Subject: Training workstation with two collaborative arms

Hello,

We make teaching equipment for vocational schools and sell it through dealers. We need a bench-top workstation with two seven-axis collaborative arms, one fixed and one on a rail, around two tray stores, a shuttle and a part feeder on a slotted plate. Students teach the arms to look at, sort, hand over and store parts, and to change a tool. We expect to sell 100 a year.

With the arms parked it must stay within 1.1 × 1.35 m. It may weigh 100 kg without the cabinet, since many school benches carry no more. Each arm should reach 550 mm from the shoulder to its tool face, carry 5 kg there, tool included, and come back to a point within 0.1 mm. The rail needs 650 mm of travel at 500 mm/s.

The lesson parts are 30 mm cubes and flat plastic shapes 3 mm thick. One arm needs a gripper for objects from 25 to 80 mm wide and up to 0.5 kg. The stores should have room for six trays and the feeder for four cubes.

There is no fence, and students reach in. Nothing that moves may press a hand with more than 140 N, and one stop signal must halt everything, even if one contact fails. It will be used indoors, about six hours a day.

Our own control cabinet stays. It gives 24 V DC, air at up to 5 bar with a regulator, and a two-channel safety relay.

Dealers do the repairs, so a fitter with hand tools must be able to change a single joint drive at the school. Teachers also rearrange the modules between courses.

The build cost may not exceed €28,000 without the cabinet, and we won't pay for large tooling in the first year.

Regards,
Head of product, teaching equipment

# The design

## What the arms must hold

The worst case is an arm stretched level with 5 kg at its tool face. That asks 5 × 9.81 × 0.61 = 29.9 N m at the shoulder, 17.4 at the elbow (0.354 m) and 7.1 at the wrist (0.144 m), for links of 256, 210 and 144 mm. With the arm's own weight, and a load whose centre lies a little beyond the face, I estimate 47, 24 and 10.3 N m.

Play matters as much as torque. One arc minute at the shoulder is 0.18 mm at the tool face, more than the 0.1 mm allowed. An ordinary planetary gear has several. So every joint gets a strain wave gear of 100:1, which has almost none.

## Two arms that meet at a shuttle

The fixed arm stands at the left edge, near the shape board, the chute and the spare tool. The other rides along the right edge, past both stores. The shuttle crosses the gap between them with a stroke of 293 mm, so trays change hands without both arms working in one place.

The modules share one height, 193 mm above the bench. The rotary store's motor hangs 76 mm below its top and the spare tool about 60 mm, so 150 mm posts leave room for both and for a hand. Five stands use the same round post, 20 in all. Only their laser-cut plates differ, which helps the cost. Students reach in, so every plate has its sharp edges broken by hand after cutting, which takes time.

## A table that stays under 100 kg

A solid aluminium plate of 1000 × 1200 × 20 mm weighs 65 kg. Everything else comes to about 48 kg, so the station would miss its limit. Instead, five extruded planks stand side by side. Their section is 2035 mm² instead of 4000, and together they weigh 5 × 2035 × 1194 × 2.7e-6 = 33 kg. Four cross bars join them from below, and two strips close the ends.

Fifty slots at 20 mm pitch let a teacher move any stand. The planks are 6063, and even their hollow die is small tooling beside a casting mould.

## One joint in three sizes

Seven joints of the largest size would be simplest to stock. But their bought parts weigh 585 g against 176 g in the small size and 327 g in the medium. Used throughout, they add about 7 N m at the shoulder and bring it to 54, over the 52 that this joint is rated for. So there are three sizes:

- Shoulder and base: 52 N m rated, 107 peak.
- Upper arm roll and elbow: 29 and 56 N m.
- Forearm roll, wrist and tool roll: 10 and 30 N m.

The motors match. At 72% efficiency, 0.75 N m gives 0.75 × 100 × 0.72 = 54 N m, and the others give 29.5 and 10.1. Each motor shaft has a spring-applied brake. The large one holds 0.9 × 100 = 90 N m against 47.

Each joint is a separate module on a crossed roller bearing, in turned 7075 housings. Tie screws of grade 12.9 clamp the stack and hold the gear's outer spline by friction. In the large size, nine M3 screws at about 3.9 kN give 9 × 3900 × 0.15 × 0.031 = 163 N m, against the peak of 107. At a hinge, two 5 mm dowels, 41.6 mm apart, drive the next link. At the peak they press its 4 mm cast web with 107 / 0.0416 / (5 × 4) = 129 MPa, even if the screws there carry nothing. Sand-cast A356 bears that in the T6 state, where it yields at about 165 MPa, so the links must be ordered heat treated; the model doesn't name this yet.

## Links from sand moulds

The base and six links are hollow, curved bodies, with walls of about 3.5 mm in the links. Milling them from solid wastes most of the block and can't reach the bent necks. Die casting needs seven tools. At perhaps €20,000 each, that is €1,400 per station in the first year, which the customer rules out. Sand casting in A356 needs only patterns and core boxes, and suits 200 of each a year. It asks for draft, even walls and machining stock, and machining is kept to the seams, screw faces, board rooms, foot and panel face.

## Wires through the middle

Cables outside the arm would catch sleeves and limit the roll joints. Each module therefore has a tube with a 7.5 mm bore. Four strands of 2 mm pass it as a bundle 4.8 mm across and twist in a loose loop after each joint. They part at plugs or at the board's socket, so a module can come out without unsoldering. Where one lead passes a bare hole in link 6, a slit woven sleeve is put round it, which isn't drawn. The fixed arm's tool changer still needs two air hoses, which are laid along the outside on site.

Two separate stop lines run to every joint. Either one, when open, takes the torque away and closes the brake.

## The rail's screw must not whirl

At 500 mm/s, a screw of 20 mm lead turns at 1500 rpm. Between its bearings, 968 mm apart, a 16 mm screw with a 13.4 mm root whirls at 18.9e7 × 13.4 / 968² = 2700 rpm. I allow 80% of that, 2160. A lead of 10 mm would need 3000 rpm and fails.

The 1.27 N m servo gives 2π × 1.27 × 0.9 / 0.020 = 360 N. Two size 15 guides with four blocks carry the arm. The blocks stand 75 mm apart across the rail and 70 mm along it, so the arm's 47 N m puts at most about 460 N on one block, besides the weight.

A 1.3 N m brake sits on the screw's idle end. Bed and cover are extruded. An energy chain behind the bed feeds the arm.

## A wide grip from a short rod

Jaws pushed directly by the actuator would move only its 11 mm of used stroke. Here the rod swings two parallelograms with 48 mm links, and each finger moves 35 mm and stays parallel. The gap between the rubber pads runs from 89.5 to 19 mm.

With 80 N at the rod, each finger presses with at least 11 N. At a friction of 0.5, two pads hold 11 N, twice the weight of 0.5 kg. Flat shapes go to the fixed arm, which carries the camera and picks up a suction tool through a bought changer.

## A gentler push from the air

The shuttle's 20 mm cylinder pushes with 157 N at 5 bar, too much for a hand. At 2.5 bar it gives 79 N, and the feeder's 16 mm cylinder gives 35 N after its return spring. The cabinet's regulator gives these two cylinders 2.5 bar.

## Building and repairing it

Gears, motors, brakes, bearings, guides, screw, cylinders and changer are bought. Modules are built and tested on the bench, then go into the links from the base outward. The table comes first. The rail's bed is screwed to it, and the rail is built up there. Each stand's legs are built on their foot, bolted to the table and then get their top.

To change a roll joint, the fitter rolls back the rubber bands and takes out twelve radial screws. At a hinge there are six of these, and six more screws under the cap. Then he parts the plugs. Those beyond the joint were put in through the next joint's opening, so that joint may have to come out too.

## Check against the brief

- Size: met, 1000 × 1200 mm, if the controller parks both arms with their bases turned 90° from the pose drawn; this move must still be programmed. The elbows then lean about 150 mm along the table and stay over it. In the pose drawn they stand out on both sides, to about 1.16 m.
- Mass: met, about 86 kg by estimate.
- Reach: met, 610 mm.
- Payload of 5 kg: met with the load's centre at the tool face. Missed for continuous work when it lies further out, as with most tools: the wrist then needs 10.3 N m, just over its rated 10. Its short gear, built to order, may wear early under constant full load, and its maker must confirm the life. Before release the wrist must get the medium drive, and so must the forearm roll, which meets the same load when the wrist is bent sideways; this makes the arm heavier, longer and dearer, so the shoulder, which already bears 47 of its 52 N m, must be worked out anew.
- Return within 0.1 mm: to be tested.
- Rail: met, 750 mm, at 500 mm/s while nobody is within reach. After a power cut the carriage needs about 18 of the 19 mm before its buffers, so the brake's closing time must be tested.
- Gripper: met for width, 19 to 89.5 mm. The 0.5 kg rests on a pad friction of 0.5, to be tested.
- Stores and feeder: met, eight nests and five cubes.
- 140 N on a hand: met for a steady push by shuttle and feeder at 2.5 bar (79 and 35 N), by the gripper (at most 26 N at a finger), and by the rotary store at its rim (9 / 0.147 = 61 N). Not shown for their blow: on a hand that yields 1 mm per 75 N, about 1 kg of shuttle at 300 mm/s brings 0.3 × √(1 × 75,000) = 82 N besides its push, and the store's rim runs at 460 mm/s. Both must be slowed until they measure below 140 N. Missed by the rail's mechanics, which can push with 360 N and briefly 1080. Rail and arms depend on current limits, still to be tested. Before release the rail must get a slipping coupling that ends its push below 140 N but slows its starts, and each arm a second, independent watch on its force that opens a stop line. The coupling can't soften a blow: carriage, arm, load and turning screw act like about 20 kg, and at 500 mm/s a trapped hand that yields 1 mm per 75 N would stop them with 0.5 × √(20 × 75,000) = 610 N. So a safety scanner must slow the arms, and the rail to a fifth of its speed, while anyone is within reach, and the blow of both must then be measured.
- Stop with one failed contact: two lines are provided in the arms; to be tested. How both relay contacts stop the rail, the rotary store and the air must be worked out with their drivers and valves.
- Joint change with hand tools: the layout allows it; to be tested with a dealer's fitter.
- Rearranging the modules: met for the stands, which slide along the slots once their foot screws are loose. For a move to other slots an end strip must come off, as the nuts go in from the end. Their leads and hoses must then be laid anew.
- Cabinet: met for voltage and air pressure, as everything runs on 24 V and on air at 5 bar or less. Open for current: two arms at 20 A, the rail at 12 and the rotary store at 3 can draw 55 A, and 79 A at the rail's peak. The customer must be asked whether the cabinet gives that. The valves, the vacuum ejector and the drivers of rail and rotary store aren't designed here and must find room in it.
- No large tooling: met, only foundry patterns and extrusion dies are needed.
- Six hours a day: to be tested.
- Cost: not costed, so the €28,000 stays open until bought parts and castings are quoted. Sand casting, shared posts and laser-cut plates serve it.

The changes required above aren't in the model yet: its wrist and forearm roll still have the small drive, with the shoulder sized for that, its shuttle and rotary store still run at full speed, and it lacks the rail's slipping coupling, the arms' second force watch and the safety scanner.

Some other weak spots remain. Each arm has 20 A, which the controller shares out, so not all joints can peak together. The arm joints have no hard stops, so one that overruns can twist the harness too far; each needs a stop, or a second watch on its angle, before release. The heat in the driver boards is still to be tested.

design.py (build123d, millimetres) builds the pieces and their assembly, and ends with product, the parts list, where each made piece names the folder of its shop programs. Part 1 of 5:

FILE: design.py
"""Collaborative training workstation: two seven-axis arms, a rail, two stores, a shuttle and a feeder on a slotted plate."""

import math
from bisect import bisect
from collections import defaultdict
from contextlib import contextmanager
from dataclasses import dataclass
from functools import cache

from build123d import *


UP = (Align.CENTER, Align.CENTER, Align.MIN)
DOWN = (Align.CENTER, Align.CENTER, Align.MAX)
EDGE = 0.3  # lead-in on seats and spigots
FIT = 0.04  # play on the diameter of a spigot
CENTRED = 0.01  # play on the diameter of a pilot that centres a gear
SLIP = 0.02  # play on the diameter of a dowel in the piece that is lifted off it
BOND = 0.03  # play on the diameter of a seat that is bonded with retaining compound
PRESS, RACE = 0.02, 0.01  # interference on the diameter: of a ground pin in a reamed hole, of a small bearing's ring

# Metric screws
PITCH = {2: 0.4, 2.5: 0.45, 3: 0.5, 4: 0.7, 5: 0.8, 6: 1.0, 8: 1.25}
CLEAR = {2: 2.4, 2.5: 2.9, 3: 3.4, 4: 4.5, 5: 5.5, 6: 6.6}
CAP_HEAD = {2: 3.8, 2.5: 4.5, 3: 5.5, 4: 7, 5: 8.5, 6: 10}
BUTTON_HEAD = {2.5: (4.7, 1.4), 3: (5.7, 1.65), 4: (7.6, 2.2), 5: (9.5, 2.75)}
DRILL_POINT = 0.3  # the point of a drill is so many diameters long
SUNK_HEAD = 2.24  # a countersunk head is so many diameters across
KEY = {2: 1.5, 2.5: 2, 3: 2.5, 4: 3, 5: 4, 6: 5}


# ---------------------------------------------------------------- features


def polar(radius, angle):
    return radius * math.cos(math.radians(angle)), radius * math.sin(math.radians(angle))


def on_circle(diameter, count, start=0, z=0, flip=False):
    """Places on a bolt circle; flipped, they look down."""
    return [Location((*polar(diameter / 2, start + k * 360 / count), z), (180 * flip, 0, 0)) for k in range(count)]


def on_rim(diameter, z, angles):
    """Places on a cylinder that look outward."""
    return [Rot(0, 0, angle) * Location((diameter / 2, 0, z), (0, 90, 0)) for angle in angles]


def facing(way, *points):
    """Places whose z looks along one of the axes."""
    turn = {"+Z": (0, 0, 0), "-Z": (180, 0, 0), "+X": (0, 90, 0), "-X": (0, -90, 0), "+Y": (-90, 0, 0), "-Y": (90, 0, 0)}[way]
    return [Location(point, turn) for point in points]


def corners(x, y, z=0):
    return [(i * x / 2, j * y / 2, z) for i in (-1, 1) for j in (-1, 1)]


def mirrored(half):
    """A symmetric outline from its right half."""
    return [*half, *((-x, y) for x, y in reversed(half) if x)]


def outline(points, plane=Plane.XY):
    """A face through points; a third number breaks that corner by so much."""
    path = []
    for before, (x, y, *broken), after in zip([points[-1], *points], points, [*points[1:], points[0]]):
        here = Vector(x, y)
        path += [here + (Vector(*other[:2]) - here).normalized() * broken[0] for other in (before, after)] if broken else [here]
    return plane * Face(Wire.make_polygon(path))


def turn(points, mode=Mode.ADD):
    """Revolves an outline of (radius, z) about z."""
    revolve(outline(points, Plane.XZ), Axis.Z, mode=mode)


def turn_y(points, mode=Mode.ADD):
    """Revolves an outline of (radius, y) about y."""
    revolve(outline(points, Plane(origin=(0, 0, 0), x_dir=(0, 0, 1), z_dir=(-1, 0, 0))), Axis.Y, mode=mode)


def sleeve(outside, bore, z0, z1, edge=0):
    """The outline of a plain ring."""
    return [(r / 2, z, edge) if edge and r else (r / 2, z) for r, z in ((bore, z0), (outside, z0), (outside, z1), (bore, z1))]


def drill(places, diameter, depth):
    with Locations(*places):
        Cylinder(diameter / 2, depth, align=DOWN, mode=Mode.SUBTRACT)


def tap(places, size, depth, blind=True, spare=2):
    """Tapped holes; a blind one is drilled so many pitches deeper."""
    drill(places, size, depth)
    if blind:
        drill(places, size - PITCH[size], depth + spare * PITCH[size])


def countersink(places, size, depth, below=0.0):
    """Clearance holes for countersunk screws whose heads lie so far below the face."""
    drill(places, CLEAR[size], depth)
    with Locations(*places):
        Cone(size / 2, SUNK_HEAD * size / 2 + below, (SUNK_HEAD - 1) * size / 2 + below, align=DOWN, mode=Mode.SUBTRACT)


def counterbore(places, size, depth, head_depth):
    drill(places, CLEAR[size], depth)
    drill(places, math.ceil(CAP_HEAD[size] + 0.5), head_depth)


def block(x0, x1, y0, y1, z0, z1, radius=0, mode=Mode.ADD):
    """A box between coordinates, with its upright corners rounded."""
    with BuildSketch(Plane.XY.offset(z0), mode=Mode.PRIVATE) as plan:
        with Locations(((x0 + x1) / 2, (y0 + y1) / 2)):
            RectangleRounded(x1 - x0, y1 - y0, radius) if radius else Rectangle(x1 - x0, y1 - y0)
    extrude(plan.sketch, z1 - z0, mode=mode)


def female(places, size, depth, pitch=None):
    """The entries of a bought part's tapped holes."""
    return [{"male": False, "d": size, "pitch": pitch or PITCH[size], "from": list(at.position), "to": list((at * Pos(0, 0, -depth)).position)} for at in places]


def male(size, start, end, pitch=None):
    return [{"male": True, "d": size, "pitch": pitch or PITCH[size], "from": list(start), "to": list(end)}]


# ---------------------------------------------------------------- standard parts


def make_screw(kind, size, length):
    """ISO 4762 cap screw, ISO 7380 button screw or ISO 10642 countersunk screw."""
    r = size / 2
    if kind == "ISO4762":
        top, head = size, [(r, 0), (CAP_HEAD[size] / 2, 0), (CAP_HEAD[size] / 2, size)]
    elif kind == "ISO7380":
        across, top = BUTTON_HEAD[size]
        head = [(r, 0), (across / 2, 0), (across / 2, 0.2 * top), (0.4 * across, 0.65 * top), (0.24 * across, top)]
    else:
        top, head = 0, [(r, r - SUNK_HEAD * r), (SUNK_HEAD * r, 0)]
    with BuildPart() as screw:
        turn([(0, -length), (r, -length), *head, (0, top)])
        with BuildSketch(Plane.XY.offset(top)):
            RegularPolygon(KEY[size] / 2 * (1 if kind == "ISO4762" else 0.7), 6, major_radius=False)
        extrude(amount=-0.4 * size, mode=Mode.SUBTRACT)
    return screw.part


def make_o_ring(bore, cord):
    with BuildPart() as ring:
        Torus((bore + cord) / 2, cord / 2)
    return ring.part


def make_ring(outside, bore, width, edge=0.2):
    """A bearing's ring, a bush or a seal, standing on z = 0."""
    with BuildPart() as ring:
        turn(sleeve(outside, bore, 0, width, edge))
    return ring.part


def make_inner_ring(bore, outside, width):
    """With the row of balls or rollers as a ridge."""
    land, track = bore / 2 + 0.15 * (outside - bore), bore / 2 + 0.38 * (outside - bore)
    with BuildPart() as ring:
        turn([(bore / 2, 0, 0.15), (land, 0), (land, 0.25 * width), (track, 0.5 * width), (land, 0.75 * width), (land, width), (bore / 2, width, 0.15)])
    return ring.part


def make_outer_ring(bore, outside, width):
    land, track = bore / 2 + 0.33 * (outside - bore), bore / 2 + 0.38 * (outside - bore) + 0.02
    with BuildPart() as ring:
        turn([(land, 0), (outside / 2, 0, 0.2), (outside / 2, width, 0.2), (land, width), (land, 0.62 * width), (track, 0.5 * width), (land, 0.38 * width)])
    return ring.part


def make_pin(diameter, length):
    with BuildPart() as pin:
        turn(sleeve(diameter, 0, 0, length, EDGE))
    return pin.part


def make_wave_spring(outside, bore, thick, high):
    """Four waves of flat wire with a gap, pressed to that height."""
    with BuildPart() as spring:
        waves = [(angle, (high - thick) / 2 * (1 - math.cos(math.radians(4 * angle)))) for angle in range(0, 360, 9)]
        loft([outline(sleeve(outside, bore, z, z + thick), Plane.XZ.rotated((0, 0, angle))) for angle, z in waves])
    return spring.part


def make_pillar(size, flats, height, stud, depth):
    """Hexagon standoff or nut; without a stud it is tapped at both ends."""
    with BuildPart() as pillar:
        with BuildSketch():
            RegularPolygon(flats / 2, 6, major_radius=False)
        extrude(amount=height)
        if stud:
            Cylinder(size / 2, stud, align=DOWN)
        drill([Pos(0, 0, height)] + [Rot(180, 0, 0)] * (not stud), size, depth)
    return pillar.part


# ---------------------------------------------------------------- joint modules
# z = 0 is the seam between the two links

SEAM = 0.25  # each link stands so far off the seam
GROOVE, STRETCH = 0.7, 0.4  # depth of a band's groove, and how much the band is stretched in it
COLLAR = 1.75  # the bearing housing's collar stops the module in its link
TIE = 3  # tie screws of grade 12.9 hold the stack together, and the circular spline against the peak torque
TIE_ANGLE, TIE_STEP, RADIAL_ANGLES = 0, 4, range(30, 360, 60)  # the tie screws' heads lie in a step of the brake housing
TUBE_D, TUBE_BORE, TUBE_SEAT, TUBE_HEAD, TUBE_END = 10, 7.5, 10.5, 13, 9.4
FRONT_BEARING = (10, 15, 4)  # 6700: it locates the motor shaft
FRONT_SEAT = FRONT_BEARING[1] + SLIP  # both its rings are bonded with retaining compound, as the wave generator thrusts either way
REAR_BEARING = (15, 21, 4)  # 6702: its outer ring slides, and a wave spring loads the pair
WAVE_SPRING, SPRING_FREE, SPRING_ROOM = (20.8, 19.3, 0.25), 1.3, 0.6  # outside, bore, thickness; its free and its fitted height
SHIM, NIP, PILOT = 0.2, 0.03, 1.2  # a shim is picked for each ring of the output bearing, to nip it so much; the flexspline's pilot in its bore
DOWEL_ROOM = 0.06  # on the diameter of the flexspline's dowels, so that only its pilot centres it; retaining compound fills it
LINK_DOWEL_ANGLES = (30, 150)
SHAFT_BORE, BRAKE_SEAT, MAGNET_SEAT, FLAT = 11, 17, 14, 0.45  # the flats drive the wave generator and the brake disc
SEAL_SECTION, SEAL_WIDTH, MOTOR_WALL, WINDING, WINDING_GAP, AIR_GAP = 2.5, 2, 1.2, 2.8, 0.5, 0.4
BRAKE_BORE, BRAKE_PLATE, BARB = 25, 1.5, 0.3
LEAD_SLOT, LEAD_PITCH, BRAKE_LEAD_Y = (11, 4.6), 1.7, 2.6  # the brake's plug passes the slot; a slit bush then closes it round the wires
SHAFT_END, TUBE_STEP, TUBE_TIP = 0.5, 0.8, 2.7  # behind the brake housing: the shaft's end, the seat of the output ring, the tube's end
CODE_TRACK, CODE_FACE = 11, 1.3  # the motor's code wheel is read by light, so that no second magnet is near the output's: radius of its track, and its face
MAGNET_R, MAGNET_FACE, MAGNET_SENSOR = 6.8, 4.5, 9.6  # the output's two-pole ring reaches into the board's hole, and gives 106 and 40 mT at the sensor beside it
PILLAR, PILLAR_CIRCLE, PILLAR_ANGLE = 2, 30, 60
DRIVER_PILLAR, TOOL_PILLAR = (3, 4, 2.5), (4, 3, 3.4)  # height, stud, depth of the thread
BOARD_D, BOARD_HOLE, BOARD_T, BOARD_NOTCH, BOARD_FLAT = 47, 2 * MAGNET_R + 1, 1.2, (12.8, 5), 20.5
THERMAL_PAD, THERMAL_PAD_AT = (9, 3.5), polar(17.7, 225)  # diameter, thickness; on the bare board beside the bridge, under the gate driver, in Large and Medium joints
BOARD_ROOM = (BOARD_D + 2, 3.8)  # milled free behind the board in a hinge's barrel: diameter, depth


@dataclass(frozen=True)
class Socket:
    """A keyed board socket with its plug in; without a name, plated holes that wires are soldered into and staked beside."""

    name: str
    poles: int
    pitch: float
    height: float
    depth: float = 0
    width: float = 0
    upright: bool = False


XT30 = {"poles": 2, "pitch": 5, "height": 5.2, "width": 10.2}
SUPPLY, UPRIGHT_SUPPLY = Socket("Supply socket", depth=21, **XT30), Socket("Upright supply socket", depth=20, upright=True, **XT30)
PAIR, QUAD, SIGNALS = (Socket(name, poles, 1.2, 1.6, 5, 1.2 * poles + 1.8) for name, poles in (("Pair socket", 2), ("Bus socket", 4), ("Board socket", 6)))  # as Pico-EZmate, 2 A
TAILS, PHASES = Socket("", 2, 3, 2), Socket("", 3, 3, LEAD_PITCH)
INLET_ANGLE, SUPPLY_LANE, BUS_LANE = 120, -4, 4.8  # the harness comes over the flat on the driver board's rim, its strands side by side


def beside(radius, angle, across):
    """A place at a radius, moved sideways."""
    return tuple(a + b for a, b in zip(polar(radius, angle), polar(across, angle + 90)))


SOCKETS = {  # behind the driver board: kind, x, y and the way of the mouth
    "supply in": (TAILS, *beside(15.5, INLET_ANGLE, SUPPLY_LANE), INLET_ANGLE), "bus in": (QUAD, *beside(15, INLET_ANGLE, BUS_LANE), INLET_ANGLE),
    "supply out": (TAILS, *beside(12.5, INLET_ANGLE, SUPPLY_LANE), INLET_ANGLE + 180), "bus out": (QUAD, *polar(11.2, 36), 216),
    "motor": (PHASES, *polar(17, 321), 55), "brake": (PAIR, *polar(19, 32), 302),
}


@dataclass(frozen=True)
class Size:
    """One of the three sizes of joint."""

    name: str
    skin: float  # diameter of the links
    d: float  # diameter of the module and of the circular spline
    row: float  # from the seam to each row of radial screws
    band: float  # width of the rubber band over them
    radial: tuple  # these screws: size, length
    flange_t: float
    axial: tuple  # screws of a hinge's next link: size, length, circle
    link_dowel: tuple  # two of them between these screws carry the torque: diameter, length
    bearing: tuple  # crossed rollers: bore, outside, width
    bearing_back: float
    gear: tuple  # frame size, ratio, rated and peak torque
    spline: tuple  # circular spline: from the flexspline's boss to its back, width, bolt circle, pitch diameter
    boss: tuple  # flexspline's boss: diameter, thickness
    boss_screw: tuple  # size, length, circle
    dowel: tuple  # three of them between these screws carry the torque: diameter, length
    motor: tuple  # outside, stator bore, rotor bore, stack, rated torque
    brake: tuple  # outside, thickness, torque
    lead: float  # diameter of the motor's three wires, which have 1.3, 1 and 0.35 mm2
    ties: tuple  # count, length
    speed: float
    grams: tuple  # bearing, gear, motor, brake

    face = property(lambda s: s.row + s.flange_t / 2)
    nose = property(lambda s: s.row - s.flange_t / 2 - 0.5)
    bearing_front = property(lambda s: s.bearing_back + s.bearing[2])
    housing_back = property(lambda s: s.bearing_back - 1.5)
    lip = property(lambda s: s.bearing[1] - 4)
    spline_front = property(lambda s: s.spline_back + s.spline[1])
    spline_back = property(lambda s: s.bearing_back - s.spline[0])
    shaft_front = property(lambda s: s.spline_front + 0.4)
    pilot = property(lambda s: s.motor[0])
    wall_back = property(lambda s: s.spline_back + 1 - MOTOR_WALL)
    stack_front = property(lambda s: s.wall_back - WINDING - WINDING_GAP)
    stack_back = property(lambda s: s.stack_front - s.motor[3])
    motor_back = property(lambda s: s.stack_back - WINDING - WINDING_GAP)
    brake_back = property(lambda s: s.motor_back - 0.3 - s.brake[1])
    back = property(lambda s: s.brake_back - BRAKE_PLATE)
    board = property(lambda s: s.back - DRIVER_PILLAR[0])
    seal = property(lambda s: s.motor[2] + 1)
    seal_boss = property(lambda s: s.seal + 2 * SEAL_SECTION + 2)
    lead_at = property(lambda s: s.brake[0] / 2 - 3)
    land = property(lambda s: s.axial[2] - 6)  # for the output seal's lip
    hub_end = property(lambda s: s.bearing_back + PILOT + NIP)
    rear_bearing = property(lambda s: s.back + 1 + SPRING_ROOM)
    dowel_end = property(lambda s: s.bearing_back - s.boss[1] + 0.3)
    body = property(lambda s: s.d - 0.6)  # behind its seat the module is slimmer


LARGE = Size("Large", 80, 70, 7, 7, (3, 8), 8, (4, 10, 48), (5, 10), (30, 55, 10), -9.5, (20, 100, 52, 107), (28, 7.5, 62, 50.8), (35, 3.5), (4, 12, 21), (3, 10), (56, 39, 28, 15, 0.75), (52, 7.5, 0.9), 1.7, (9, 60), 180, (120, 200, 190, 75))
MEDIUM = Size("Medium", 69, 60, 7, 7, (3, 8), 8, (3, 8, 40), (4, 10), (25, 45, 9), -9, (17, 100, 29, 56), (25, 6.5, 54, 43.18), (29, 3), (3, 10, 18), (3, 10), (48, 34, 24, 10.5, 0.41), (44, 7, 0.6), 1.5, (6, 55), 225, (62, 118, 102, 45))
SMALL = Size("Small", 58, 50, 5, 6, (2.5, 6), 6, (3, 8, 32), (3, 8), (20, 36, 8), -8.5, (14, 100, 10, 30), (19, 6, 44, 35.56), (24, 2.5), (2.5, 10, 15.5), (2, 8), (38, 26, 18, 7.5, 0.14), (35, 6, 0.2), 1.1, (6, 45), 225, (36, 69, 51, 20))
SUNK = 0.25  # radial screws lie so far below the floor of their groove


def tie_places(s, z):
    return on_circle(s.spline[2], s.ties[0], TIE_ANGLE, z, flip=True)


def dowel_places(s, z):
    return on_circle(s.boss_screw[2], 3, 0, z)


def link_dowel_places(s, z):
    return [Pos(*polar(s.axial[2] / 2, angle), z) for angle in LINK_DOWEL_ANGLES]


def radial_thread(s):
    """How deep the module is tapped for a radial screw."""
    return s.radial[1] - ((s.skin - s.d) / 2 - GROOVE - SUNK) + 1.5 * PITCH[s.radial[0]]


def make_flange(s):
    """Output flange: its hub carries the crossed roller bearing and the seal's land, and the flexspline is dowelled and screwed on behind."""
    back, shoulder, seat = s.face - s.flange_t, s.bearing[0] / 2 + 2.2, s.bearing_front + SHIM
    with BuildPart() as flange:
        turn([(TUBE_HEAD / 2 + 0.2, s.face, EDGE), ((s.d - FIT) / 2, s.face, 0.5), ((s.d - FIT) / 2, back, EDGE), (s.land / 2, back), (s.land / 2, seat + 0.3, 0.2), (shoulder, seat + 0.3), (shoulder, seat),
              (s.bearing[0] / 2, seat), (s.bearing[0] / 2, s.hub_end, EDGE), (TUBE_SEAT / 2, s.hub_end), (TUBE_SEAT / 2, s.face - 1.5, EDGE), (TUBE_HEAD / 2 + 0.2, s.face - 1.5)])
        tap(on_rim(s.d, s.row, RADIAL_ANGLES), s.radial[0], radial_thread(s))
        tap(on_circle(s.axial[2], 6, 0, s.face), s.axial[0], s.flange_t, blind=False)
        drill(link_dowel_places(s, s.face), s.link_dowel[0] - PRESS, s.flange_t)
        size, length, circle = s.boss_screw
        tap(on_circle(circle, 6, 30, s.hub_end, flip=True), size, length - s.boss[1])
        drill([at * Rot(180, 0, 0) for at in dowel_places(s, s.hub_end)], s.dowel[0] - PRESS, s.dowel[1] - s.boss[1])
    return flange.part


def make_bearing_housing(s):
    seat = (s.d - FIT) / 2
    with BuildPart() as housing:
        turn([(s.lip / 2, s.nose, EDGE), (s.d / 2 - 0.5, s.nose, EDGE), (s.d / 2 - 0.5, -SEAM), (s.d / 2 + 1, -SEAM), (s.d / 2 + 1, -COLLAR), (seat, -COLLAR),
              (seat, s.housing_back, 0.5), (s.bearing[1] / 2, s.housing_back, EDGE), (s.bearing[1] / 2, s.bearing_front), (s.lip / 2, s.bearing_front)])
        tap(on_rim(s.d, -s.row, RADIAL_ANGLES), s.radial[0], radial_thread(s), spare=1.5)  # the drill stops short of the bearing's seat
        tap(tie_places(s, s.housing_back), TIE, s.nose - s.housing_back, blind=False)
    return housing.part


def make_clamp_ring(s):
    """Presses the bearing's outer ring home and centres the circular spline."""
    spigot, nip = (s.bearing[1] - CENTRED) / 2, s.bearing_back - SHIM + NIP
    with BuildPart() as ring:
        turn([(s.lip / 2, nip), (spigot, nip, EDGE), (spigot, s.housing_back), (s.body / 2, s.housing_back, EDGE), (s.body / 2, s.spline_front, EDGE),
              (s.pilot / 2, s.spline_front, EDGE), (s.pilot / 2, s.housing_back - 0.4 - (s.pilot - s.lip) / 4), (s.lip / 2, s.bearing_back - 1)])
        drill(tie_places(s, s.spline_front), CLEAR[TIE], s.bearing_back - s.spline_front)
    return ring.part


def make_motor_housing(s):
    """The boss of its seal lies within the stator's end winding."""
    spigot, seat, seal, boss = (s.pilot - CENTRED) / 2, (s.motor[0] + 0.05) / 2, s.seal / 2 + SEAL_SECTION, s.spline_back - SEAL_WIDTH
    with BuildPart() as housing:
        turn([(s.seal / 2 + 1, s.spline_back + 1), (spigot, s.spline_back + 1, EDGE), (spigot, s.spline_back), (s.body / 2, s.spline_back, EDGE), (s.body / 2, s.motor_back, EDGE),
              (seat, s.motor_back, EDGE), (seat, s.stack_front), (seat - 1, s.stack_front), (seat - 1, s.wall_back), (s.seal_boss / 2, s.wall_back), (s.seal_boss / 2, boss),
              (seal, boss, EDGE), (seal, s.spline_back), (s.seal / 2 + 1, s.spline_back)])
        drill(tie_places(s, s.motor_back), CLEAR[TIE], s.spline_back - s.motor_back)
    return housing.part


def make_brake_housing(s):
    """Rear end shield: the brake lies in a ring pocket round the boss of the rear bearing."""
    spigot, seat, boss = (s.motor[0] + 0.05 - CENTRED) / 2, (REAR_BEARING[1] + CENTRED) / 2, s.rear_bearing + REAR_BEARING[2]
    step, neck = s.back + TIE_STEP, (s.spline[2] - CAP_HEAD[TIE]) / 2 - 0.35
    with BuildPart() as housing:
        turn([(s.brake[0] / 2 + 0.2, s.motor_back + 1), (spigot, s.motor_back + 1, EDGE), (spigot, s.motor_back), (s.body / 2, s.motor_back, EDGE), (s.body / 2, step, 0.1), (neck, step), (neck, s.back, EDGE),
              (seat - 0.9, s.back), (seat - 0.9, s.back + 1), (seat, s.back + 1), (seat, boss, EDGE), (BRAKE_BORE / 2 - 0.4, boss), (BRAKE_BORE / 2 - 0.4, s.brake_back), (s.brake[0] / 2 + 0.2, s.brake_back)])
        drill(tie_places(s, s.back), CLEAR[TIE], s.motor_back - s.back)
        drill(on_circle(PILLAR_CIRCLE, 3, PILLAR_ANGLE, s.back, flip=True), CLEAR[PILLAR], BRAKE_PLATE)
        with BuildSketch(Plane.XY.offset(s.back)):
            with Locations((s.lead_at, 0)):
                SlotOverall(*LEAD_SLOT, rotation=90)
        extrude(amount=BRAKE_PLATE, mode=Mode.SUBTRACT)
    return housing.part


def shaft_seats(s):
    """The ground seats of a motor shaft, from the front: diameter, from, to."""
    bearing = s.rear_bearing
    return {"cam": (s.seal + 1 - BOND, s.spline_back + 1.2, s.shaft_front - 0.9), "seal": (s.seal, s.stack_front, s.spline_back + 1.2), "rotor": (s.motor[2] - BOND, s.stack_back - 0.5, s.stack_front),
            "brake": (BRAKE_SEAT - BOND, bearing + REAR_BEARING[2], s.stack_back - 0.5), "bearing": (REAR_BEARING[0] + RACE, bearing - 0.1, bearing + REAR_BEARING[2]),
            "encoder": (MAGNET_SEAT - BOND, s.back - SHAFT_END, bearing - 0.1)}


def driving_flats(s):
    """The flats on a motor shaft: distance from the axis, from, to."""
    return [((diameter - BOND) / 2 - FLAT, low, high) for key, (diameter, low, high) in shaft_seats(s).items() if key in ("cam", "brake")]


def make_motor_shaft(s, stock=0.0):
    """Hollow, hardened and ground; from the front: collar, wave generator, seal, rotor, brake hub, rear bearing, encoder ring. stock: left for grinding."""
    collar, race, front = s.seal / 2 + 1.5, FRONT_SEAT / 2 - stock, s.shaft_front
    seats = [corner for diameter, low, high in shaft_seats(s).values() for corner in ((diameter / 2 + stock, high), (diameter / 2 + stock, low, 0.25))]
    floor, relief = front - FRONT_BEARING[2], FRONT_BEARING[1] / 2 - 1  # the shoulder touches the outer ring only
    with BuildPart() as shaft:
        turn([(race, front, EDGE), (collar, front), (collar, front - 0.9), *seats, (SHAFT_BORE / 2, s.back - SHAFT_END), (SHAFT_BORE / 2, floor - 0.3), (relief, floor - 0.3), (relief, floor), (race, floor)])
        for flat, low, high in driving_flats(s):
            block(flat, collar, -collar, collar, low, high, mode=Mode.SUBTRACT)
    return shaft.part


def make_wire_tube(s, stock=0.0):
    """Turns with the output: it shields the harness, carries the front bearing and brings the output angle to the board. stock: left for grinding."""
    seat, journal, slim, end = (TUBE_SEAT - BOND) / 2 + stock, (TUBE_D - SLIP) / 2 + stock, TUBE_D / 2 - 0.1, s.back - TUBE_TIP
    with BuildPart() as tube:
        turn([(TUBE_BORE / 2, s.face - 0.2, 0.6), (TUBE_HEAD / 2, s.face - 0.2), (TUBE_HEAD / 2, s.face - 1.5), (seat, s.face - 1.5), (seat, s.shaft_front), (journal, s.shaft_front),
              (journal, s.shaft_front - 5), (slim, s.shaft_front - 5.5), (slim, s.back - TUBE_STEP), ((TUBE_END - BOND) / 2, s.back - TUBE_STEP), ((TUBE_END - BOND) / 2, end, 0.2), (TUBE_BORE / 2, end, 0.1)])
    return tube.part


def make_circular_spline(s):
    """The fine teeth are drawn as smooth faces"""
    bore, spigot = s.spline[3] * 0.501, (s.pilot - CENTRED) / 2
    with BuildPart() as ring:
        turn([(bore, s.spline_front + 1), (spigot, s.spline_front + 1, EDGE), (spigot, s.spline_front), (s.body / 2, s.spline_front, EDGE), (s.body / 2, s.spline_back, EDGE),
              (s.pilot / 2, s.spline_back, EDGE), (s.pilot / 2, s.spline_back + 1.1), (bore, s.spline_back + 1.1)])
        drill(tie_places(s, s.spline_back), CLEAR[TIE], s.spline[1])
    return ring.part


def make_flexspline(s):
    r, wall, floor, rim = s.spline[3] * 0.497, 0.4, s.bearing_back - s.boss[1], s.spline_back + 1.4
    pilot, top = (s.bearing[0] - CENTRED) / 2, s.bearing_back + PILOT
    with BuildPart() as cup:
        turn([((TUBE_SEAT + 0.06) / 2, top), (pilot, top, 0.2), (pilot, s.bearing_back), (s.boss[0] / 2, s.bearing_back), (s.boss[0] / 2, floor + wall), (r - 0.2, floor + wall, 2), (r - 0.2, s.spline_front + 1),
              (r, s.spline_front), (r, rim), (r - 0.2 - wall, rim), (r - 0.2 - wall, floor, 1.8), ((TUBE_SEAT + 0.06) / 2, floor)])
        drill(on_circle(s.boss_screw[2], 6, 30, top), CLEAR[s.boss_screw[0]], top - floor)
        drill(dowel_places(s, top), s.dowel[0] + DOWEL_ROOM, top - floor)
    return cup.part


def make_wave_generator(s):
    """The oval cam in its thin ball bearing; the few tenths of the oval aren't drawn"""
    r, front, back = s.spline[3] * 0.497 - 0.62, s.shaft_front - 0.9, s.spline_back + 1.6
    with BuildPart() as cam:
        turn([((s.seal + 1) / 2, front, EDGE), (0.78 * r, front), (0.78 * r, front - 0.8), (0.92 * r, front - 0.8), (0.92 * r, front), (r, front, EDGE), (r, back), ((s.seal + 1) / 2, back)])
        block((s.seal + 1) / 2 - FLAT, s.seal / 2 + 1, -4, 4, back, front - EDGE)
    return cam.part


def make_lip_seal(shaft, seat):
    """Drawn as sold, with its lip under the shaft's size and its rubber case over the seat's."""
    bore, outside = shaft / 2 - 0.2, seat / 2 + 0.12
    with BuildPart() as seal:
        turn([(bore, 0.8), (bore + 0.8, 0), (outside, 0), (outside, SEAL_WIDTH, 0.2), (bore + 0.8, SEAL_WIDTH), (bore, 1.2)])
    return seal.part


def make_shaft_seal(s):
    """Keeps the gear's grease from the motor."""
    return make_lip_seal(s.seal, s.seal + 2 * SEAL_SECTION)


def make_output_seal(s):
    """Keeps it from the seam, and dust from the crossed rollers."""
    return make_lip_seal(s.land, s.lip)


def make_shim(s, outer):
    bore, outside, _ = s.bearing
    return make_ring(outside - 0.1, s.lip, SHIM, 0) if outer else make_ring(bore + 4.4, bore + 0.1, SHIM, 0)


def make_stator(s):
    """Laminations and potted end windings."""
    outside, bore = s.motor[0] / 2, s.motor[1] / 2
    with BuildPart() as stator:
        turn(sleeve(2 * outside, 2 * bore, s.stack_back, s.stack_front))
        turn(sleeve(2 * outside - 3.2, 2 * bore + 1.2, s.stack_back - WINDING, s.stack_front + WINDING, 0.7))
    return stator.part


def make_rotor(s):
    with BuildPart() as rotor:
        turn(sleeve(s.motor[1] - 2 * AIR_GAP, s.motor[2], s.stack_back, s.stack_front, 0.2))
    return rotor.part


def make_brake_body(s):
    """Coil, springs, armature and end plate of the spring-applied brake, with an open notch for the motor's wires."""
    outside, bore, front = s.brake[0] / 2, BRAKE_BORE / 2, s.motor_back - 0.3
    with BuildPart() as body:
        turn([(bore, front), (outside, front), (outside, s.brake_back, EDGE), (bore, s.brake_back), (bore, front - 1.7), (outside - 2, front - 1.7), (outside - 2, front - 0.7), (bore, front - 0.7)])
        block(s.lead_at - s.lead / 2 - 0.2, outside, -LEAD_SLOT[0] / 2 + 1, BRAKE_LEAD_Y - 0.6, s.brake_back, front, mode=Mode.SUBTRACT)
        drill(on_circle(PILLAR_CIRCLE, 3, PILLAR_ANGLE, s.brake_back, flip=True), PILLAR, 3.6)
    return body.part


def make_brake_disc(s):
    """The friction disc and its hub as one; the disc really floats on the hub"""
    front, rim, hub = s.motor_back - 1.1, s.lead_at - s.lead / 2 - 0.5, s.stack_back - 0.5
    with BuildPart() as disc:
        turn([(BRAKE_SEAT / 2, hub), (BRAKE_SEAT / 2 + 2, hub), (BRAKE_SEAT / 2 + 2, front), (rim, front), (rim, front - 0.8), (BRAKE_SEAT / 2, front - 0.8)])
        block(BRAKE_SEAT / 2 - FLAT, BRAKE_SEAT / 2 + 0.5, -3, 3, front - 0.8, hub)
    return disc.part


def make_code_wheel():
    """Reflective encoder ring of the motor shaft, on a plain hub; z = 0 is the back of the brake housing."""
    top, outside, inside = 0.9 + SPRING_ROOM, CODE_TRACK + 1, MAGNET_R + 0.6
    with BuildPart() as ring:
        turn([(MAGNET_SEAT / 2, top), (8.3, top), (8.3, -0.3), (outside, -0.3), (outside, -CODE_FACE), (inside, -CODE_FACE), (inside, -SHAFT_END), (MAGNET_SEAT / 2, -SHAFT_END)])
    return ring.part


def make_output_magnet():
    """Encoder ring of the wire tube; its hub ends in a bell mouth for the harness."""
    with BuildPart() as ring:
        turn([(TUBE_END / 2, -TUBE_STEP), (MAGNET_R, -TUBE_STEP), (MAGNET_R, -MAGNET_FACE), (TUBE_BORE / 2, -MAGNET_FACE), (TUBE_BORE / 2, -TUBE_TIP), (TUBE_END / 2, -TUBE_TIP)])
        fillet(ring.edges().group_by(Axis.Z)[0].sort_by(SortBy.LENGTH)[0], 1.4)
    return ring.part


def make_lead_bush():
    """Slit to go over the wires of motor and brake; it is squeezed by a tenth into the brake housing's slot."""
    with BuildPart() as bush:
        with BuildSketch():
            SlotOverall(*(size + 0.4 for size in LEAD_SLOT), rotation=90)
            SlotOverall(2 * BRAKE_LEAD_Y + LEAD_PITCH, LEAD_PITCH, rotation=90, mode=Mode.SUBTRACT)
        extrude(amount=BRAKE_PLATE)
        block(0, LEAD_SLOT[1], -0.2, 0.2, 0, BRAKE_PLATE, mode=Mode.SUBTRACT)
    return bush.part


def make_driver_board():
    """Three-phase bridge, brake switch, controller and CAN; the two angle sensors stand on its side toward the motor."""
    with BuildPart() as board:
        turn(sleeve(BOARD_D, BOARD_HOLE, 0, BOARD_T))
        block(BOARD_NOTCH[0], BOARD_D, -BOARD_NOTCH[1], BOARD_NOTCH[1], 0, BOARD_T, 2, Mode.SUBTRACT)
        with Locations(*on_rim(2 * BOARD_FLAT, 0, (-INLET_ANGLE,))):
            Box(4 * BOARD_T, BOARD_D, BOARD_D, align=UP, mode=Mode.SUBTRACT)
        drill(on_circle(PILLAR_CIRCLE, 3, PILLAR_ANGLE, BOARD_T), 2.2, BOARD_T)
    return board.part


def make_thermal_pad():
    """Soft gap filler that leads the bridge's heat into the brake housing; drawn as sold, thicker than its room."""
    with BuildPart() as pad:
        Cylinder(THERMAL_PAD[0] / 2, THERMAL_PAD[1], align=UP)
    return pad.part


def make_board_socket(kind):
    """With its plug in; the wires leave along +x."""
    with BuildPart() as socket:
        block(-kind.depth / 2, kind.depth / 2 - 1, -kind.width / 2, kind.width / 2, 0, kind.height)
        block(0, kind.depth / 2, 0.3 - kind.width / 2, kind.width / 2 - 0.3, 0.2, kind.height - 0.2)
    return socket.part


def make_harness_plug(kind):
    """Both halves of a plug in a strand, along z."""
    *across, length = HARNESS_PLUGS[kind]
    with BuildPart() as halves:
        with BuildSketch():
            Circle(across[0] / 2) if len(across) == 1 else RectangleRounded(*across, 0.5)
        extrude(amount=length / 2, both=True)
    return halves.part


def make_band(s):
    """Rubber band over a row of radial screws; its bore is smaller than the groove."""
    with BuildPart() as band:
        turn(sleeve(s.skin + 0.6, s.skin - 2 * GROOVE - STRETCH, -s.band / 2 + 0.1, s.band / 2 - 0.1))
    return band.part


# ---------------------------------------------------------------- links of the arm
# A link's origin is the centre of its hinge; z runs along the arm, y along the hinge toward the black cap.

SHOULDER, UPPER_ARM, FOREARM, WRIST = 240.5, 256, 210, 144
BASE_SEAM, UPPER_SEAM, FORE_SEAM, WRIST_SEAM = 139, 152, 128, 113
WALL = 3.5  # of the castings
SEAT = 12  # length of a module's bored seat
CAP_T, CAP_CROWN, CAP_SCREW, CAP_SUNK, CAP_SCREW_L = 2, 1, 2, 0.5, {"Large": 14, "Medium": 12, "Small": 12}
CAP_SCREWS = (4, 45)  # count, and the angle of the first
DRAFT = 0.02  # slope of flat cast faces
CLOCKING = -30  # a hinge's module is turned so that the neck blocks none of its screws
WIRE_WAY, WIRE_WAY_H, GROMMET_T, GROMMET_HOLE = 10, 7, 4, 5  # slot through a lug's web into the neck
THIN_LEAD = 1.2  # diameter
STRANDS = {  # the harness is four loose strands with PTFE skins, which twist freely: diameter, place in the bundle, finish
    "plus": (2, (-1, 1), "red rubber"), "minus": (2, (1, 1), "black rubber"), "bus": (2, (1, -1), "grey plastic"), "network": (2, (-1, -1), "#2a6fd0 plastic"),
}
# The strands part before each joint, the bus at the board's socket. One half of each plug passes the wire tube (the bus plug is 6 x 1.2, the network's 6.4 x 3.2)
HARNESS_PLUGS = {"Supply plug": (4, 22), "Network plug": (7.8, 4, 13)}
PARTING = {"plus": ("Supply plug", -2.4, 2.4), "minus": ("Supply plug", 2.4, 2.4), "bus": (None, 3, -1.3), "network": ("Network plug", -2.4, -2.4)}


@dataclass(frozen=True)
class Hinge:
    """The two links that meet at a hinge. Rows are (z, half width in x, y from, y to, fullness toward -y, toward +y)."""

    size: Size
    below: Size  # the roll joint at the elbow link's foot
    above: Size  # the roll joint in the tube link
    foot: float
    top: float
    seam: float
    closed: float  # the barrel's closed end
    round: float  # and the radius of its edge
    cap: tuple  # the cap's face and diameter
    web: float
    neck: tuple
    tube: tuple


HINGES = (
    Hinge(LARGE, LARGE, MEDIUM, SHOULDER - BASE_SEAM, UPPER_SEAM, 15, 65, 8, (42, 71), 4,
          ((-91, 40, -40, 40, 2, 2), (-83, 39.5, -41, 39, 2, 2), (-72, 36, -44, 26, 2, 2), (-60, 30, -49, 7, 2.2, 2), (-48, 27, -55, -2, 2.5, 2.2), (-36, 30, -60, 0, 3, 2.6), (-22, 34, -63, 0, 4, 3), (-6, 36, -63, -2, 4, 3)),
          ((6, 36, 19, 36, 4, 4), (22, 35, 17, 38, 4, 4), (38, 29, 16, 39, 4, 3), (52, 27, 10, 39, 2.6, 2.4), (68, 30, -12, 37, 2, 2), (84, 34, -32, 35, 2, 2), (96, 34.5, -34.5, 34.5, 2, 2), (141.5, 34.5, -34.5, 34.5, 2, 2))),
    Hinge(MEDIUM, MEDIUM, SMALL, UPPER_ARM - UPPER_SEAM, FORE_SEAM, 11.5, 60, 7, (36, 60), 3.5,
          ((-93.5, 34.5, -34.5, 34.5, 2, 2), (-84, 34, -37, 33, 2, 2), (-72, 31, -41, 20, 2, 2), (-58, 26, -47, 2, 2.2, 2), (-44, 25, -53, -4, 2.5, 2.2), (-32, 27, -56, -3, 3, 2.6), (-19, 30, -58, -3, 4, 3), (-5, 31, -58, -5, 4, 3)),
          ((5, 31, 15, 30, 4, 4), (19, 30, 13.5, 32, 4, 4), (33, 25, 12.5, 33, 4, 3), (44, 24, 7, 33, 2.6, 2.4), (56, 26, -10, 31, 2, 2), (70, 28.5, -27, 29.5, 2, 2), (80, 29, -29, 29, 2, 2), (120, 29, -29, 29, 2, 2))),
    Hinge(SMALL, SMALL, SMALL, FOREARM - FORE_SEAM, WRIST_SEAM, 13, 48, 6, (34, 49), 3,
          ((-74, 29, -29, 29, 2, 2), (-67, 28.7, -31, 28, 2, 2), (-58, 26, -34, 18, 2, 2), (-47, 23, -39, 5, 2.2, 2), (-36, 22, -43, 0, 2.5, 2.2), (-26, 23, -45, 1, 3, 2.6), (-15, 25, -46, 1, 4, 3), (-4, 26, -46, -1, 4, 3)),
          ((4, 26, 16, 28, 4, 4), (16, 25.5, 15, 30, 4, 4), (28, 24, 14, 31, 4, 3), (36, 24, 8, 31, 2.6, 2.4), (45, 26.5, -10, 30, 2, 2), (55, 28.7, -26, 29, 2, 2), (63, 29, -29, 29, 2, 2), (105, 29, -29, 29, 2, 2))),
)


def section(z, half, y0, y1, n0, n1):
    """A closed curve across the arm; fullness 2 is an ellipse, 4 nearly square."""
    points = []
    for k in range(24):
        c, s = polar(1, 15 * k - 90)
        n = n0 if s < 0 else n1
        reach = (abs(c) ** n + abs(s) ** n) ** (-1 / n)
        points.append(Vector(half * reach * c, (y0 + y1) / 2 + (y1 - y0) / 2 * reach * s, z))
    return Wire([Edge.make_spline(points, periodic=True, parameters=list(range(25)))])


def between(rows, z):
    """The row at z, on curves that pass through the given rows and never overshoot them."""
    rates = [[(v - u) / (b[0] - a[0]) for u, v in zip(a, b)] for a, b in zip(rows, rows[1:])]
    slopes = [rates[0], *([2 * p * q / (p + q) if p * q > 0 else 0 for p, q in zip(a, b)] for a, b in zip(rates, rates[1:])), rates[-1]]
    k = min(max(bisect([row[0] for row in rows], z) - 1, 0), len(rows) - 2)
    h = rows[k + 1][0] - rows[k][0]
    t = (z - rows[k][0]) / h
    return [(1 + 2 * t) * (1 - t) ** 2 * a + t * (1 - t) ** 2 * h * p + t * t * (3 - 2 * t) * b + t * t * (t - 1) * h * q for a, b, p, q in zip(rows[k], rows[k + 1], slopes[k], slopes[k + 1])]


@cache
def lofted(rows, wall=0.0, start=None, end=None):
    """A smooth body through the rows; with a wall, the room inside it."""
    start, end = start or rows[0][0], end or rows[-1][0]
    count, wires = round((end - start) / 6), []
    for k in range(count + 1):
        z = start + (end - start) * k / count
        near = [(between(rows, min(max(z + wall * t, rows[0][0]), rows[-1][0])), wall * math.sqrt(1 - t * t)) for t in (0, -0.9, -0.75, -0.5, -0.25, 0.25, 0.5, 0.75, 0.9)]
        wires.append(section(z, min(row[1] - t for row, t in near), max(row[2] + t for row, t in near), min(row[3] - t for row, t in near), *near[0][0][4:]))
    return Solid.make_loft(wires)


def grooved(s, seam, way):
    """The outside of a link from its seam to the far side of the band's groove, as (radius, place along the axis)."""
    r, near, far = s.skin / 2, s.row - s.band / 2, s.row + s.band / 2
    return [(r, seam + way * SEAM, EDGE), (r, seam + way * near), (r - GROOVE, seam + way * near), (r - GROOVE, seam + way * far)]


def seat_bore(s, seam):
    """The bore that takes a module, down from its seam."""
    return [(0, seam), (s.d / 2 + 2.05, seam), (s.d / 2 + 1.1, seam - 0.95), (s.d / 2 + 1.1, seam - COLLAR), (s.d / 2, seam - COLLAR, EDGE), (s.d / 2, seam - SEAT - 4), (0, seam - SEAT - 4)]


def flange_bore(s, seam):
    """The bore that takes a module's flange, up from its seam."""
    return [(0, seam + SEAM), (s.d / 2 + EDGE, seam + SEAM), (s.d / 2, seam + SEAM + EDGE), (s.d / 2, seam + s.face), (0, seam + s.face)]


def band_places(s, z):
    return on_rim(s.skin - 2 * GROOVE, z, RADIAL_ANGLES)


def radial_holes(s, places):
    countersink([at * Pos(0, 0, 1) for at in places], s.radial[0], (s.skin - s.d) / 2 + 1, 1 + SUNK)


def hinge_frame(h, turned=0):
    """A hinge's module in its links: its z lies along y."""
    return Location(Plane(origin=(0, h.seam, 0), x_dir=(1, 0, 0), z_dir=(0, 1, 0))) * Rot(0, 0, turned)


def barrel_end(h, inset=0.0):
    """The closed end of a barrel, as a face to revolve."""
    r, y, mouth = h.size.skin / 2 - inset, (WALL + DRAFT * h.size.skin / 2) * bool(inset) - h.closed, h.seam - h.size.row - h.size.band / 2 - 2 * bool(inset)
    with BuildSketch(Plane(origin=(0, 0, 0), x_dir=(0, 0, 1), z_dir=(-1, 0, 0)), mode=Mode.PRIVATE) as end:
        Polygon((0, y), (r, y), (r, mouth), (0, mouth), align=None)
        fillet(end.vertices().sort_by_distance((r, y))[0], max(h.round - inset, 2.5))
    return end.sketch


@cache
def elbow_skin(h):
    """Links 1, 3 and 5 as cast, without the rims at their seams: a neck that leans out to the barrel."""
    r, end = h.size.skin, 0.05 - h.closed
    with BuildPart() as skin:
        revolve(barrel_end(h), Axis.Y)
        extrude(outline(mirrored([(0, end), (r, end + DRAFT * r), (r, end - 5)])), r, both=True, mode=Mode.SUBTRACT)  # draft on the closed end
        add(lofted(h.neck))
    return skin.part


@cache
def elbow_room(h):
    with BuildPart() as room:
        revolve(barrel_end(h, min(WALL + 0.3, (h.size.skin - h.size.d) / 2 - 0.7)), Axis.Y)
        add(lofted(h.neck, WALL + 0.2, -h.foot + h.below.face + 3, -h.size.d / 4))
    return room.part


def barrel_floor(h):
    return h.seam + h.size.board - BOARD_T - BOARD_ROOM[1]


def make_elbow_link(h):
    s, b = h.size, h.below
    with BuildPart() as link:
        add(elbow_skin(h))
        turn([(0, -h.foot + SEAM), *grooved(b, -h.foot, 1), (0, -h.foot + b.row + b.band / 2)])
        turn_y([(0, h.seam - SEAM), *grooved(s, h.seam, -1), (0, h.seam - s.row - s.band / 2)])
        add(elbow_room(h), mode=Mode.SUBTRACT)
        turn(flange_bore(b, -h.foot), Mode.SUBTRACT)
        turn(sleeve(b.d - 8, 0, -h.foot, -h.foot + b.face + 4), Mode.SUBTRACT)
        turn_y(seat_bore(s, h.seam), Mode.SUBTRACT)
        turn_y(sleeve(BOARD_ROOM[0], 0, barrel_floor(h), h.seam + s.board), Mode.SUBTRACT)
        radial_holes(b, band_places(b, -h.foot + b.row))
        radial_holes(s, [hinge_frame(h, CLOCKING) * at for at in band_places(s, -s.row)])
    return link.part


def lug_outline(h):
    """The disc on a hinge's output, rounded toward its cap."""
    r, face, rim = h.size.skin / 2, h.cap[0] - CAP_T, h.cap[1] / 2
    with BuildSketch(Plane(origin=(0, 0, 0), x_dir=(0, 0, 1), z_dir=(-1, 0, 0)), mode=Mode.PRIVATE) as lug:
        with BuildLine():
            Polyline((rim + 0.4, face), (0, face), (0, h.seam + SEAM), (r, h.seam + SEAM), (r, face - 9))
            TangentArc((r, face - 9), (rim + 0.4, face), tangent=(0, 1))
        make_face()
    return lug.sketch


@cache
def tube_skin(h):
    """Links 2, 4 and 6 as cast, without the rim at the tube's seam."""
    with BuildPart() as skin:
        revolve(lug_outline(h), Axis.Y)
        add(lofted(h.tube))
    return skin.part


def keyhole(h, reach):
    """The harness's way through a lug's web and into the neck."""
    with BuildSketch(Plane.XZ.offset(-h.seam - h.size.face), mode=Mode.PRIVATE) as way:
        Circle(8)
        SlotCenterPoint((0, reach / 2), (0, reach), WIRE_WAY)
    return way.sketch


@cache
def tube_room(h):
    with BuildPart() as room:
        add(lofted(h.tube, min(WALL, (h.above.skin - h.above.d) / 2 - 0.55), h.size.d / 2 + WALL, h.top - SEAT - 1))
        extrude(keyhole(h, h.size.d / 2 + 6), WIRE_WAY_H, dir=(0, 1, 0))
    return room.part


def cap_places(h, y):
    return [hinge_frame(h) * at for at in on_circle(h.cap[1] - 11, *CAP_SCREWS, y - h.seam)]


def make_tube_link(h):
    s, a, floor = h.size, h.above, h.seam + h.size.face
    with BuildPart() as link:
        add(tube_skin(h))
        turn([(0, h.top - SEAM), *grooved(a, h.top, -1), (0, h.top - a.row - a.band / 2)])
        add(tube_room(h), mode=Mode.SUBTRACT)
        turn(seat_bore(a, h.top), Mode.SUBTRACT)
        turn_y(flange_bore(s, h.seam), Mode.SUBTRACT)
        turn_y(sleeve(h.cap[1] - 5, 0, floor + h.web, h.cap[0]), Mode.SUBTRACT)  # room for the screws under the cap
        drill([hinge_frame(h) * at for at in on_circle(s.axial[2], 6, 0, s.face + h.web)], CLEAR[s.axial[0]], h.web)
        drill([hinge_frame(h) * at for at in link_dowel_places(s, s.face + h.web)], s.link_dowel[0] + SLIP, h.web)
        tap(cap_places(h, floor + h.web), CAP_SCREW, h.web, blind=False)
        radial_holes(a, band_places(a, h.top - a.row))
    return link.part

def make_cap(h):
    """Crowned lid over a hinge's screws, on four posts; z = 0 is the lug's face."""
    r, post = h.cap[1] / 2, h.cap[0] - CAP_T - h.seam - h.size.face - h.web
    places = on_circle(h.cap[1] - 11, *CAP_SCREWS, CAP_T + CAP_CROWN)
    with BuildPart() as cap:
        with BuildSketch(Plane.XZ):
            with BuildLine():
                crown = TangentArc((r / 4, CAP_T + CAP_CROWN), (r - 1, CAP_T), tangent=(1, 0))
                Polyline(crown @ 0, (0, CAP_T + CAP_CROWN), (0, 0), (r - 4.2, 0), (r - 4.2, -1.5), (r - 2.75 - EDGE, -1.5), (r - 2.75, EDGE - 1.5), (r - 2.75, 0), (r, 0), (r, CAP_T - 1), crown @ 1)
            make_face()
        revolve(axis=Axis.Z)
        with Locations(*on_circle(h.cap[1] - 11, *CAP_SCREWS)):
            Cylinder(2.6, post, align=DOWN)
        countersink(places, CAP_SCREW, CAP_T + CAP_CROWN + post, CAP_SUNK + CAP_CROWN)
    return cap.part


def make_grommet():
    """Slit to go over the harness, which slides in it; it is squeezed by a tenth into the cast way through a lug."""
    with BuildPart() as grommet:
        block(-0.55 * WIRE_WAY, 0.55 * WIRE_WAY, -0.55 * WIRE_WAY_H, 0.55 * WIRE_WAY_H, 0, GROMMET_T, 0.8)
        drill([Pos(0, 0, GROMMET_T)], GROMMET_HOLE, GROMMET_T)
        block(0, WIRE_WAY, -0.2, 0.2, 0, GROMMET_T, mode=Mode.SUBTRACT)
    return grommet.part


# ---------------------------------------------------------------- base and tool end

FOOT = ((53.5, 5), (46, 28), (41.5, 60), (40.2, 100))  # the base's flare: radius, height
FOOT_CIRCLE, FOOT_T, FOOT_SCREW, FOOT_ANGLES = 91, 18, 5, (60, 120, 240, 300)
FOOT_DOWEL, FOOT_DOWEL_ANGLES = (5, 10), (90, 270)
FOOT_SLOT = (6, FOOT_DOWEL[0] + FIT, FOOT_DOWEL[1] / 2 + 1)  # the second dowel only clocks the base, in a slot: length, width, depth
RESISTOR, RESISTOR_X, RESISTOR_PITCH = (25, 38, 12), 17, 30  # the braking resistor (SOT-227) lies on the plate under the base, which cools it
PANEL_X, PANEL_W, PANEL_H, PANEL_T = -42, 66, 72, 2
WINDOW = (54, 9, 67)  # behind the panel: width, from, to
PANEL_MID = 38  # height of the panel's middle; its own x runs along the base's -y
PANEL_SCREWS = corners(59, 62, PANEL_T)
ROUND_PORTS = {"button": (-17, 9), "power": (-15, -12), "signal": (11, -12)}
PORT_D, AERIAL_AT, AERIAL_HOLE = 16, (-19, 23.5), 6.5
BLOCK_PORTS = {"network": (10, 7.5, 32, 15), "usb": (10, 22, 24, 7)}  # x, y, width, height
MOUTHS = {"network": (11.9, 7, 15), "usb": (8.4, 2.6, 7)}  # for an RJ45 and a USB-C plug: width, height, depth
LATCH = (6.2, 3.4)  # the notch for an RJ45 plug's latch
PORT_BACK = {"button": 34, "power": 27, "signal": 27, "network": 26, "usb": 14}  # from the panel's face to the end of the solder tags
PORT_TAGS = {"button": (6, corners(6, 6)), "power": (4, ((0, -2.5), (0, 2.5))), "signal": (4, [polar(3.2, 45 * k) for k in range(8)])}  # length, places
CONTROLLER, CONTROLLER_Y, CONTROLLER_GAP = (51, 52, 1.2), -1.5, 40  # it stands behind the ports and under the first joint
CONTROLLER_POSTS = ((-20.5, -24.2), (20.5, -24.2), (-7.5, 21))
CONTROLLER_SOCKETS = {  # on the side toward the panel
    "power": (UPRIGHT_SUPPLY, -2.5, -12, 0), "signal": (SIGNALS, 11, -22, 90), "button": (SIGNALS, -9, -23, 90), "network": (SIGNALS, 10, -6, 90), "usb": (SIGNALS, 10, 11, 90),
}
ARM_SOCKETS = {"supply": (UPRIGHT_SUPPLY, -19, -10, 270), "bus": (QUAD, -19, -17.5, 0), "resistor": (UPRIGHT_SUPPLY, -1.5, 15.5, 0)}  # on its other side
RADIO_AT = (14.7, 18.7, -CONTROLLER_GAP - 4.3)  # the aerial's socket
AERIAL_THREAD, PLUG_NOSE, PLUG_LATCH, PLUG_OUTLET = (6.35, 0.7), (12, 12), 9, (34, 24)  # a push-pull plug of size 2B: its nose, how deep its latches lie, where its lead leaves
TOOL_L = WRIST - WRIST_SEAM
TOOL_CIRCLE, TOOL_SCREW, TOOL_PILOT = 49, 4, 20
TOOL_ROOM, TOOL_FLOOR, TOOL_DOWEL, TOOL_DOWEL_ANGLE = 42, 25, (4, 10), 270
BUTTON_ANGLES, PLUG_ANGLE, BUTTON_Z, BUTTON_FLAT, BUTTON_STEM, BUTTON_HIGH = (140, 320), 40, 17, 27, (7, 7.5), 5
TOOL_BOARD = (38, 1.2)
TOOL_SOCKETS = {
    "supply": (SUPPLY, -0.5, 5, 270), "bus": (QUAD, -3, -14, 180), "network": (QUAD, 8.5, -6.5, 270),
    "camera": (QUAD, 8.5, -0.5, 90), "tool": (SIGNALS, 9.8, 6, 90), "guide button": (PAIR, -9, 7, 135), "teach button": (PAIR, 5, -14, 0),
}


def foot_places(z):
    return [Pos(*polar(FOOT_CIRCLE / 2, angle), z) for angle in FOOT_ANGLES]


def foot_dowels(z):
    return [Pos(*polar(FOOT_CIRCLE / 2, angle), z) for angle in FOOT_DOWEL_ANGLES]


def resistor_screws(z):
    return [Pos(RESISTOR_X, side * RESISTOR_PITCH / 2, z) for side in (-1, 1)]


def foot_holes(thick, turned=0):
    """What an arm needs in the plate that it stands on."""
    arm = Rot(0, 0, turned)
    tap([arm * at for at in foot_places(thick)], FOOT_SCREW, thick, blind=False)
    drill([arm * at for at in foot_dowels(thick)], FOOT_DOWEL[0] - PRESS, thick)
    tap([arm * at for at in resistor_screws(thick)], 4, thick, blind=False)


def tool_dowel(z):
    return Pos(*polar(TOOL_CIRCLE / 2, TOOL_DOWEL_ANGLE), z)


def panel_frame():
    return Location(Plane(origin=(PANEL_X, 0, PANEL_MID), x_dir=(0, -1, 0), z_dir=(-1, 0, 0)))


@cache
def base_skin():
    top, roof = BASE_SEAM - LARGE.row - LARGE.band / 2, PANEL_MID + PANEL_H / 2
    with BuildPart() as skin:
        with BuildSketch(Plane.XZ):
            with BuildLine():
                Spline(*FOOT, (LARGE.skin / 2, top), tangents=((-0.38, 1), (0, 1)))
                Polyline((LARGE.skin / 2, top), (0, top), (0, 0), (FOOT[0][0], 0), FOOT[0])
            make_face()
        revolve(axis=Axis.Z)
        extrude(outline(mirrored([(0, 0), (PANEL_W / 2, 0), (PANEL_W / 2, roof), (0, roof + DRAFT * PANEL_W / 2)])[1:], Plane.YZ.offset(PANEL_X)), 25, dir=(1, 0, 0))  # boss for the panel
        block(-70, PANEL_X, -60, 60, -1, 100, mode=Mode.SUBTRACT)
        with Locations(*(Location((0, side * 46.5, 27), (side * 4, 0, 0)) for side in (-1, 1))):  # two shallow dents
            Cone(3.2, 1.5, 30, align=UP, mode=Mode.SUBTRACT)
    return skin.part


@cache
def base_room():
    r = LARGE.d / 2 + 1
    with BuildPart() as room:
        turn([(0, 0), (r + 2, 0), (r + 2, 30), (r, 70), (r, BASE_SEAM - SEAT - 1), (0, BASE_SEAM - SEAT - 1)])
        with BuildSketch(Plane.YZ.offset(PANEL_X)):
            with Locations((0, (WINDOW[1] + WINDOW[2]) / 2)):
                RectangleRounded(WINDOW[0], WINDOW[2] - WINDOW[1], 2)
        extrude(amount=24)
    return room.part


def make_base():
    with BuildPart() as base:
        add(base_skin())
        turn([(0, BASE_SEAM - SEAM), *grooved(LARGE, BASE_SEAM, -1), (0, BASE_SEAM - LARGE.row - LARGE.band / 2)])
        add(base_room(), mode=Mode.SUBTRACT)
        turn(seat_bore(LARGE, BASE_SEAM), Mode.SUBTRACT)
        drill(foot_places(FOOT_T + 80), 10, 80)
        drill(foot_places(FOOT_T), CLEAR[FOOT_SCREW], FOOT_T)
        hole, slot = foot_dowels(0)
        drill([hole * Rot(180, 0, 0)], FOOT_DOWEL[0] + SLIP, FOOT_SLOT[2])
        with BuildSketch():
            with Locations(slot):
                SlotOverall(*FOOT_SLOT[:2], rotation=90)
        extrude(amount=FOOT_SLOT[2], mode=Mode.SUBTRACT)
        tap([panel_frame() * Pos(x, y, 0) for x, y, _ in PANEL_SCREWS], 2.5, 5.5)
        radial_holes(LARGE, band_places(LARGE, BASE_SEAM - LARGE.row))
    return base.part


def make_panel():
    with BuildPart() as panel:
        block(-PANEL_W / 2, PANEL_W / 2, -PANEL_H / 2, PANEL_H / 2, 0, PANEL_T, 1.5)
        drill([Pos(*at, PANEL_T) for at in ROUND_PORTS.values()], PORT_D + 0.2, PANEL_T)
        drill([Pos(*AERIAL_AT, PANEL_T)], AERIAL_HOLE, PANEL_T)
        for x, y, width, height in BLOCK_PORTS.values():
            block(x - width / 2 - 0.1, x + width / 2 + 0.1, y - height / 2 - 0.1, y + height / 2 + 0.1, 0, PANEL_T, 0.5, Mode.SUBTRACT)
        drill([Pos(*at) for at in PANEL_SCREWS] + [Pos(*at, PANEL_T) for at in CONTROLLER_POSTS], CLEAR[2.5], PANEL_T)
    return panel.part


def make_round_port(kind):
    """A 16 mm push button or push-pull socket, with its solder tags; z = 0 is the panel's face."""
    (tag, tags), r, groove = PORT_TAGS[kind], PLUG_NOSE[0] / 2, 2 - PLUG_LATCH
    back = tag - PORT_BACK[kind]
    with BuildPart() as port:
        turn([(0, back), (7.4, back), (7.4, -10), (PORT_D / 2, -10), (PORT_D / 2, 0), (9.2, 0), (9.2, 2, 0.6), (0, 2)])
        drill([Pos(0, 0, 2)], 2 * r, 0.5 if kind == "button" else PLUG_NOSE[1] + 0.5)
        if kind != "button":
            turn(sleeve(2 * r + 1, 0, groove - 2, groove), Mode.SUBTRACT)
        with Locations(*((x, y, back) for x, y, *_ in tags)):
            Cylinder(1, tag, align=DOWN)
    return port.part


def make_cable_plug():
    """Elbow push-pull plug, whose slit sleeve latches in the socket; z = 0 is the socket's rim, and the leads leave along +x"""
    (reach, high), r, length = PLUG_OUTLET, PLUG_NOSE[0] / 2 - 0.02, PLUG_NOSE[1]
    with BuildPart() as plug:
        turn([(r - 0.5, 0), (r - 0.5, -length), (r - 0.1, -length), (r, -PLUG_LATCH - 1.8), (r + BARB, -PLUG_LATCH), (r, -PLUG_LATCH), (r, 0)])
        with PolarLocations(0, 3):
            Box(2 * PORT_D, 1, length, align=DOWN, mode=Mode.SUBTRACT)
        turn([(0, -length), (r - 1, -length), (r - 1, 0), (7.5, 0), (7.5, high - 8), (8.2, high - 8), (8.2, high + 8, 1.5), (0, high + 8)])
        with Locations(*facing("+X", (0, 0, high))):
            Cylinder(6.4, reach, align=UP)
    return plug.part


def make_resistor():
    width, length, high = RESISTOR
    with BuildPart() as resistor:
        block(-width / 2, width / 2, -length / 2, length / 2, 0, high, 2)
        for side in (-1, 1):
            block(-4.5, 4.5, side * length / 2 - 8.5, side * length / 2 + 8.5, 2, high, 2, Mode.SUBTRACT)
        drill([Pos(-RESISTOR_X, 0) * at for at in resistor_screws(2)], CLEAR[4], 2)
    return resistor.part
